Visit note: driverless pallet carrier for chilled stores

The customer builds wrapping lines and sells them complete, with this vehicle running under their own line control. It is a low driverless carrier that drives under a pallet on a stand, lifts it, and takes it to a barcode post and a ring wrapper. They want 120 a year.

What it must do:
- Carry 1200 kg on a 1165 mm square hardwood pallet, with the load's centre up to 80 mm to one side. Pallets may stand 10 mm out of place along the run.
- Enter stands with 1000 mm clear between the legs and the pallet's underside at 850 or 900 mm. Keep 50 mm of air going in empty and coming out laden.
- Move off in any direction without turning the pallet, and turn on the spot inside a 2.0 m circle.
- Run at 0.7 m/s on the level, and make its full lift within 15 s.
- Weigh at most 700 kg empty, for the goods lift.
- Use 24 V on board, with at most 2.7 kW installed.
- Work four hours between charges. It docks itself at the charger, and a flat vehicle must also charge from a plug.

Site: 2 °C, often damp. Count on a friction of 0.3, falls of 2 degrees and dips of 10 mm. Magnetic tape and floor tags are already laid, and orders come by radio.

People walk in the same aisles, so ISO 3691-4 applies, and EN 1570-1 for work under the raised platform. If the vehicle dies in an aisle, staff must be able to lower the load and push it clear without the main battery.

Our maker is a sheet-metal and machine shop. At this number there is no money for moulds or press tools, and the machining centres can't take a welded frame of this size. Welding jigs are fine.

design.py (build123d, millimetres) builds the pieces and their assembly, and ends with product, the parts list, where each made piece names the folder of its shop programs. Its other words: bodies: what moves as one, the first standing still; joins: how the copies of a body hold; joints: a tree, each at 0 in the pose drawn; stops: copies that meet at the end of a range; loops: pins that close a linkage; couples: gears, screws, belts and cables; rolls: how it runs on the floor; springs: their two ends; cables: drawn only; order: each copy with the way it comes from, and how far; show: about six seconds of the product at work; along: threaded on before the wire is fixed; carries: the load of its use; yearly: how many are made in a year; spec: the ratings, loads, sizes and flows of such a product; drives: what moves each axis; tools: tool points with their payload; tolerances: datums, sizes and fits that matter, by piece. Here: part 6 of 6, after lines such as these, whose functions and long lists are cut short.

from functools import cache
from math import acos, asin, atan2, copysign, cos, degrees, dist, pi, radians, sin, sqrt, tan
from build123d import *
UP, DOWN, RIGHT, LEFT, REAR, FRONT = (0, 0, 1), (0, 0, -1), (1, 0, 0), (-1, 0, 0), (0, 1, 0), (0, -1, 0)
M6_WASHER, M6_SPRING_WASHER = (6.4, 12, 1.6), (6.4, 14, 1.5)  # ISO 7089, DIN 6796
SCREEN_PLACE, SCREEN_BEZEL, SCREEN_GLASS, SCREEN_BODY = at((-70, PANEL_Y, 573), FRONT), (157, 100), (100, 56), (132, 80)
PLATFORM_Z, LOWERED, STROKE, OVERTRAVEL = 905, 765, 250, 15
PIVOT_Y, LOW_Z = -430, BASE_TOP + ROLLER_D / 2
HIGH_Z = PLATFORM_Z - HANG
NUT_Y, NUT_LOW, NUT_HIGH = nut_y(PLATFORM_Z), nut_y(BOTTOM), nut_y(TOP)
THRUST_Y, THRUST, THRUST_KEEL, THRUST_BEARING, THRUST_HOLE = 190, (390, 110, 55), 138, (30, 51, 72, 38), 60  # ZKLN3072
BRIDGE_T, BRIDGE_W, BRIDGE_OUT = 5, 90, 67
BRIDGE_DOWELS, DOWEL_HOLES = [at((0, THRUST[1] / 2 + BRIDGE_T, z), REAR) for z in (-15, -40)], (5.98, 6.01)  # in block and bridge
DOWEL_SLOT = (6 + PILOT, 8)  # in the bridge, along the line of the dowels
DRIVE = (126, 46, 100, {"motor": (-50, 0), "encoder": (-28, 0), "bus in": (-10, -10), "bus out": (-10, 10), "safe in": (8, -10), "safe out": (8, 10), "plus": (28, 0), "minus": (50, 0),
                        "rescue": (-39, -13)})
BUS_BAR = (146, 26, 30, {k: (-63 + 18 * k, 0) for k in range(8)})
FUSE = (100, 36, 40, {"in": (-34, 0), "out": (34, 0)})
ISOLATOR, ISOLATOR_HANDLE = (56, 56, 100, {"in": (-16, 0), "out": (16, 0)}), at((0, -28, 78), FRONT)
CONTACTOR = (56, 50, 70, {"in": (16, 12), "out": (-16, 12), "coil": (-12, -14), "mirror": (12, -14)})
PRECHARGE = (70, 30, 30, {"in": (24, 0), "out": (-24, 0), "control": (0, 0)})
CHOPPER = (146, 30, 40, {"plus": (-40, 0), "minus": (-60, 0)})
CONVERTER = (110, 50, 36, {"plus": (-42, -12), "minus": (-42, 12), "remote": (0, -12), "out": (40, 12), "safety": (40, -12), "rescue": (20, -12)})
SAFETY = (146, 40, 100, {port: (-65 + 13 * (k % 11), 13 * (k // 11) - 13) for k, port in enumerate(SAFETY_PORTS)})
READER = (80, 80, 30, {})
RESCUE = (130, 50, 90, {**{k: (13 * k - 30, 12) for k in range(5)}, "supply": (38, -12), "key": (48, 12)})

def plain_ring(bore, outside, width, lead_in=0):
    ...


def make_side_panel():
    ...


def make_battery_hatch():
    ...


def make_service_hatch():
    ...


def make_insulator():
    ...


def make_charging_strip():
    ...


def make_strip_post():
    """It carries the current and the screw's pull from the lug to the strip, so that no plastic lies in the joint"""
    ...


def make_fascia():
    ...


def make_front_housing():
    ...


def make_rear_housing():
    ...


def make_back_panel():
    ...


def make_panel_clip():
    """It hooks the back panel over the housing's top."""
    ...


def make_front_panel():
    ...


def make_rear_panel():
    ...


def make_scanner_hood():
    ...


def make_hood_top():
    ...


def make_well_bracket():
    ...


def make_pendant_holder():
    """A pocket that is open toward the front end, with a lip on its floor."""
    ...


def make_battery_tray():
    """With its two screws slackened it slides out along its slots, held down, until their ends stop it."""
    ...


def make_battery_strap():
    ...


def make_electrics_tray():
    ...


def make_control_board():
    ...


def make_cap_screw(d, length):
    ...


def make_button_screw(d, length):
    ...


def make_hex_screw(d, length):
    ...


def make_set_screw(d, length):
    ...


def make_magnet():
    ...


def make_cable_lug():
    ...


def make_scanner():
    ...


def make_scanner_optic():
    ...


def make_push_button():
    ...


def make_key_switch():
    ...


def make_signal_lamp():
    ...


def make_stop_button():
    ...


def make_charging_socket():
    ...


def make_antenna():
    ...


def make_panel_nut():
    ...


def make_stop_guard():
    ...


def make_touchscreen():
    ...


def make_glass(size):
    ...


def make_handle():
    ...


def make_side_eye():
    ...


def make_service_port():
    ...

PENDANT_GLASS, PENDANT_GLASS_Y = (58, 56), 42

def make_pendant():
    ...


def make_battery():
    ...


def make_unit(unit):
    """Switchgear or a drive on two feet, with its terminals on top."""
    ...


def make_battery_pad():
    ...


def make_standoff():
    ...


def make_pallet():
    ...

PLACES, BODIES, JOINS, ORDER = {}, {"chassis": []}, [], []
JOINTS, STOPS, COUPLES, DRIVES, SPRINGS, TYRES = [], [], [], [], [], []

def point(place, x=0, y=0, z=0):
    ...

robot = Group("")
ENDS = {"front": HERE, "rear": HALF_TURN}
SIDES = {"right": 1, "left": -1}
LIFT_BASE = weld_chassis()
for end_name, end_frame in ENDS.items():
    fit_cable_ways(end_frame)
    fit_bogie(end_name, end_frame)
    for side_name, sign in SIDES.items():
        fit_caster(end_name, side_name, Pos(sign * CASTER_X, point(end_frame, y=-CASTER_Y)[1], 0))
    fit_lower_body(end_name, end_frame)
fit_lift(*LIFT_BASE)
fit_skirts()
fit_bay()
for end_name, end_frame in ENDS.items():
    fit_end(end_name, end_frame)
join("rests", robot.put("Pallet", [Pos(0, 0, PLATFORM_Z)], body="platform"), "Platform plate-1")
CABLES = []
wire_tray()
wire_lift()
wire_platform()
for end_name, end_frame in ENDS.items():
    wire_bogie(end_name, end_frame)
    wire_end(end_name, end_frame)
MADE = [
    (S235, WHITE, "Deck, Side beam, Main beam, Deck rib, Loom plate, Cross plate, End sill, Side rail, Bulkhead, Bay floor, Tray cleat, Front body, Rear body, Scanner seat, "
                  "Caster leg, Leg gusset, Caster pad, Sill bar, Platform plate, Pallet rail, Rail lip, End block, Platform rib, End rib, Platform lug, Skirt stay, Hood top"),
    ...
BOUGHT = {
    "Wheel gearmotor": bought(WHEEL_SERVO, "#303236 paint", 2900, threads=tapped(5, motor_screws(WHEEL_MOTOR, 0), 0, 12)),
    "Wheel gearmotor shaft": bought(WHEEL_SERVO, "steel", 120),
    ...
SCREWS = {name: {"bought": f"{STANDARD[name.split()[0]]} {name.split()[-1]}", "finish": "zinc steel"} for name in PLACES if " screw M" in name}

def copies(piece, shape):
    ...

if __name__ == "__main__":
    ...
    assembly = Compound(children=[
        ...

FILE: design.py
        *copies("Well bracket", make_well_bracket()),  # Well bracket
        *copies("Tag reader", make_unit(READER)),  # Tag reader
        *copies("Brake release unit", make_unit(RESCUE)),  # Brake release unit
        *copies("Electrics tray", make_electrics_tray()),  # Electrics tray
        *copies("Standoff", make_standoff()),  # Standoff
        *copies("Control board", make_control_board()),  # Control board
        *copies("Wheel drive", make_unit(DRIVE)),  # Wheel drive
        *copies("Lift drive", make_unit(DRIVE)),  # Lift drive
        *copies("Fuse bar", make_unit(BUS_BAR)),  # Fuse bar
        *copies("Bus bar", make_unit(BUS_BAR)),  # Bus bar
        *copies("Main fuse", make_unit(FUSE)),  # Main fuse
        *copies("Isolator", make_unit(ISOLATOR)),  # Isolator
        *copies("Contactor", make_unit(CONTACTOR)),  # Contactor
        *copies("Precharge module", make_unit(PRECHARGE)),  # Precharge module
        *copies("Brake chopper", make_unit(CHOPPER)),  # Brake chopper
        *copies("Converter", make_unit(CONVERTER)),  # Converter
        *copies("Safety controller", make_unit(SAFETY)),  # Safety controller
        *copies("Battery tray", make_battery_tray()),  # Battery tray
        *copies("Battery", make_battery()),  # Battery
        *copies("Battery strap", make_battery_strap()),  # Battery strap
        *copies("Battery pad", make_battery_pad()),  # Battery pad
        *copies("Side panel", make_side_panel()),  # Side panel
        *copies("Battery hatch", make_battery_hatch()),  # Battery hatch
        *copies("Insulator", make_insulator()),  # Insulator
        *copies("Charging strip", make_charging_strip()),  # Charging strip
        *copies("Strip post", make_strip_post()),  # Strip post
        *copies("Cable lug", make_cable_lug()),  # Cable lug
        *copies("Washer M6", plain_ring(*M6_WASHER)),  # Washer M6
        *copies("Spring washer", plain_ring(*M6_SPRING_WASHER)),  # Spring washer
        *copies("Charging socket", make_charging_socket()),  # Charging socket
        *copies("Panel nut", make_panel_nut()),  # Panel nut
        *copies("Service hatch", make_service_hatch()),  # Service hatch
        *copies("Rescue key", make_key_switch()),  # Rescue key
        *copies("Pendant holder", make_pendant_holder()),  # Pendant holder
        *copies("Pendant", make_pendant()),  # Pendant
        *copies("Pendant display", make_glass(PENDANT_GLASS)),  # Pendant display
        *copies("Magnet", make_magnet()),  # Magnet
        *copies("Back panel", make_back_panel()),  # Back panel
        *copies("Panel clip", make_panel_clip()),  # Panel clip
        *copies("Fascia", make_fascia()),  # Fascia
        *copies("Front panel", make_front_panel()),  # Front panel
        *copies("Signal lamp", make_signal_lamp()),  # Signal lamp
        *copies("Red button", make_push_button()),  # Red button
        *copies("Green button", make_push_button()),  # Green button
        *copies("Blue button", make_push_button()),  # Blue button
        *copies("Key switch", make_key_switch()),  # Key switch
        *copies("Amber button", make_push_button()),  # Amber button
        *copies("Handle", make_handle()),  # Handle
        *copies("Front housing", make_front_housing()),  # Front housing
        *copies("Stop guard", make_stop_guard()),  # Stop guard
        *copies("Stop button", make_stop_button()),  # Stop button
        *copies("Side eye", make_side_eye()),  # Side eye
        *copies("Touchscreen", make_touchscreen()),  # Touchscreen
        *copies("Touchscreen glass", make_glass(SCREEN_GLASS)),  # Touchscreen glass
        *copies("Antenna", make_antenna()),  # Antenna
        *copies("Service port", make_service_port()),  # Service port
        *copies("Hood top", make_hood_top()),  # Hood top
        *copies("Scanner hood", make_scanner_hood()),  # Scanner hood
        *copies("Scanner", make_scanner()),  # Scanner
        *copies("Scanner optic", make_scanner_optic()),  # Scanner optic
        *copies("Rear panel", make_rear_panel()),  # Rear panel
        *copies("White button", make_push_button()),  # White button
        *copies("Rear housing", make_rear_housing()),  # Rear housing
        *copies("Pallet", make_pallet()),  # Pallet
        *copies("Button screw M3x6", make_button_screw(3, 6)),  # Button screw M3x6
        *copies("Button screw M3x8", make_button_screw(3, 8)),  # Button screw M3x8
        *copies("Button screw M4x6", make_button_screw(4, 6)),  # Button screw M4x6
        *copies("Button screw M4x8", make_button_screw(4, 8)),  # Button screw M4x8
        *copies("Button screw M4x10", make_button_screw(4, 10)),  # Button screw M4x10
        *copies("Button screw M5x8", make_button_screw(5, 8)),  # Button screw M5x8
        *copies("Button screw M5x10", make_button_screw(5, 10)),  # Button screw M5x10
        *copies("Button screw M5x12", make_button_screw(5, 12)),  # Button screw M5x12
        *copies("Button screw M6x16", make_button_screw(6, 16)),  # Button screw M6x16
        *copies("Button screw M6x20", make_button_screw(6, 20)),  # Button screw M6x20
        *copies("Button screw M8x20", make_button_screw(8, 20)),  # Button screw M8x20
        *copies("Button screw M10x20", make_button_screw(10, 20)),  # Button screw M10x20
        *copies("Cap screw M3x20", make_cap_screw(3, 20)),  # Cap screw M3x20
        *copies("Cap screw M4x20", make_cap_screw(4, 20)),  # Cap screw M4x20
        *copies("Cap screw M4x25", make_cap_screw(4, 25)),  # Cap screw M4x25
        *copies("Cap screw M5x12", make_cap_screw(5, 12)),  # Cap screw M5x12
        *copies("Cap screw M5x25", make_cap_screw(5, 25)),  # Cap screw M5x25
        *copies("Cap screw M5x30", make_cap_screw(5, 30)),  # Cap screw M5x30
        *copies("Cap screw M5x60", make_cap_screw(5, 60)),  # Cap screw M5x60
        *copies("Cap screw M6x16", make_cap_screw(6, 16)),  # Cap screw M6x16
        *copies("Cap screw M6x20", make_cap_screw(6, 20)),  # Cap screw M6x20
        *copies("Cap screw M8x16", make_cap_screw(8, 16)),  # Cap screw M8x16
        *copies("Cap screw M8x20", make_cap_screw(8, 20)),  # Cap screw M8x20
        *copies("Cap screw M8x30", make_cap_screw(8, 30)),  # Cap screw M8x30
        *copies("Cap screw M8x50", make_cap_screw(8, 50)),  # Cap screw M8x50
        *copies("Cap screw M10x25", make_cap_screw(10, 25)),  # Cap screw M10x25
        *copies("Cap screw M12x30", make_cap_screw(12, 30)),  # Cap screw M12x30
        *copies("Cap screw M12x100", make_cap_screw(12, 100)),  # Cap screw M12x100
        *copies("Hex screw M5x20", make_hex_screw(5, 20)),  # Hex screw M5x20
        *copies("Hex screw M10x20", make_hex_screw(10, 20)),  # Hex screw M10x20
        *copies("Set screw M4x8", make_set_screw(4, 8)),  # Set screw M4x8
        *copies("Set screw M5x10", make_set_screw(5, 10)),  # Set screw M5x10
        *copies("Set screw M8x12", make_set_screw(8, 12)),  # Set screw M8x12
        *copies("Set screw M12x40", make_set_screw(12, 40)),  # Set screw M12x40
    ])

product = {
    "name": "Pallet-lifting tunnel AGV, 1200 kg",
    "yearly": 120,
    "pieces": {**{name: {"folder": name.lower().replace(" ", "_"), "material": material, "finish": finish} for material, finish, names in MADE for name in names.split(", ")},
               **BOUGHT, **SCREWS},
    "bodies": BODIES,
    "joins": JOINS,
    "joints": JOINTS,
    "stops": STOPS,
    "loops": [{"between": ["inner arms", "nut beam"], "at": [0, NUT_Y, LOW_Z], "axis": RIGHT},
              {"between": ["inner arms", "platform"], "at": [0, PIVOT_Y, HIGH_Z], "axis": RIGHT}],
    "couples": COUPLES,
    # The bridge seats on its dowelled leg; the flanks of its slot are held from the reamed hole
    "tolerances": {"Motor bridge": {"datums": [[0, THRUST[1] / 2, -THRUST[2] / 2], point(BRIDGE_DOWELS[0], z=-BRIDGE_T / 2), [BRIDGE_W / 2, (THRUST[1] + BRIDGE_T) / 2, 0]],
                                    "features": [{"at": point(BRIDGE_DOWELS[1], s * DOWEL_SLOT[0] / 2, 0, -BRIDGE_T / 2), "place": 0.02} for s in (1, -1)]}},
    "springs": SPRINGS,
    "drives": DRIVES,
    "rolls": {"along": FRONT, "wheels": TYRES},
    "tools": [{"on": "Platform plate-1", "at": [0, 0, PLATFORM_Z], "payload_kg": 1200}],
    "carries": [{"on": ["Platform plate-1", "Pallet rail-1", "Pallet rail-2"], "newtons": 11800}],

    # Power rail, 24 V, 150 A: battery, main fuse, isolator (its dial stands in the service hatch), contactor, fuse bar (40 A a wheel drive, 70 A the lift's, all slow), five drives,
    #   minus bar, battery (25 mm2; 10 mm2 to a wheel drive, 16 to the lift's). The precharge module fills the drives' capacitors before the contactor closes,
    #   and the chopper burns what the motors feed back when the battery can't take it.
    #   Each wheel motor (21 A, 60 peak; 4 x 4 mm2) and the lift motor (50 A, 120 peak; 4 x 10 mm2) has an orange lead from its drive, which also carries the brake pair, and a green encoder lead.
    # Logic rail, 24 V, 5 A: from behind the isolator through the converter, which the key switch turns on and off, to the control board and the safety controller. The board makes its own 5 V and 3.3 V.
    #   CAN (purple) runs from the board through the drives and the safety controller to the battery's management, which tells its charge and switches its ports.
    #   CAN and 24 V also run to each bogie's two tape sensors, and to a junction box at each end, which takes the swivel encoder, swivel switches, docking head, side eyes, buttons and lamp,
    #   and at the front the service port. The tag reader, touchscreen and antenna plug into the board, which clamps each RS-485 pair at its socket. The pendant has its own cell, and talks through the antenna.
    #   The board asks the safety controller for leave to move by a 24 V high-side output.
    # Stop circuit (yellow, two channels, PL d by ISO 3691-4): four stop buttons, two reset buttons, two scanners, two contact edges, the height switch, both lift limit switches,
    #   both load pins, and through the platform's box two pallet switches and two trip edges go to the safety controller. It has the lift's safe position from the drive, and checks it at the height switch.
    #   It stops in category 1: the drives ramp down on their motors, then lose torque by their safe inputs and close their brakes, at rest; wheels and lift have separate outputs.
    #   A stop button also drops the contactor, whose mirror contact is checked before each start; a scanner's stop leaves it shut.
    # Load: the load pins' sum, with the lift's position, gives the load, and their difference how far it lies to one side. The controller sets a pallet down again, and won't travel,
    #   if it weighs over 1200 kg, has its centre over 100 to one side, or presses only one pallet switch. At that limit and full height the casters lift at 0.78 m/s2 on a level floor, and 0.44 on a 2 degree slope.
    # Ramps: the springs and bogies press the tyres with 4.57 kN, laden or not, and 3.6 in a 15 mm dip with the slides' drag; at friction 0.3 that gives 1070 N.
    #   So the ramp is 1 m/s2 only along and with up to 300 kg, and else 0.5 (905 N laden), or 0.25 sideways with a raised load, stops included. With more than that, it runs at 0.5 m/s on slopes; laden, or with the platform up, at 0.3 m/s sideways.
    # Fields: each scanner's second lead chooses its field set and brings back its warning. The controller chooses by safe speed, swivel angle, load and platform height:
    #   1.2 m ahead in travel, narrow at 0.3 m/s between a stand's legs or beside the charger, and all round while the lift moves.
    #   The bay shades a strip 110 wide beside each lower body on the contact edge's side. It can't be entered unseen, so a stop from a side field stays until a reset button is pressed,
    #   and the scissor is shut in along both sides. A trip edge stops the lift and raises it. The contact edges lie under the housings, and feel only what is low enough to pass beneath these.
    # Rescue (blue), 24 V, 4 A: the brake release unit has its own battery, which the converter keeps charged, and a lead to each drive's release input. It needs no other supply or electronics.
    #   The key in the service hatch, held left, opens the four wheel brakes for pushing; held right, it opens the lift's brake, and a load sinks against the drive's dynamic brake at 15 mm/s at most.
    # Charging, 24 V: the two strips (60 A) and the socket (30 A) go to the battery's switched ports. The strips are dead until the board, told by the docking head, asks for them.
    #   The socket's pilot pair goes straight to the battery's management and feeds it from the charger, so that a flat or switched-off vehicle can be charged.
    "cables": CABLES,
    "order": ORDER,
    "show": [{"move": {"lift": LOWERED - PLATFORM_Z}, "seconds": 1},
             {"move": {"roll": 600}, "seconds": 1.2},
             {"move": {"lift": LOWERED + STROKE - PLATFORM_Z}, "seconds": 1.4},
             {"move": {"roll": 0}, "seconds": 1.2},
             {"move": {"front swivel": 90, "rear swivel": 90, **{f"{end} {side} caster": 90 for end in ENDS for side in SIDES}}, "seconds": 1.2}],
    "spec": {"grams": 580000, "volts": 24, "watts": 2700},
}
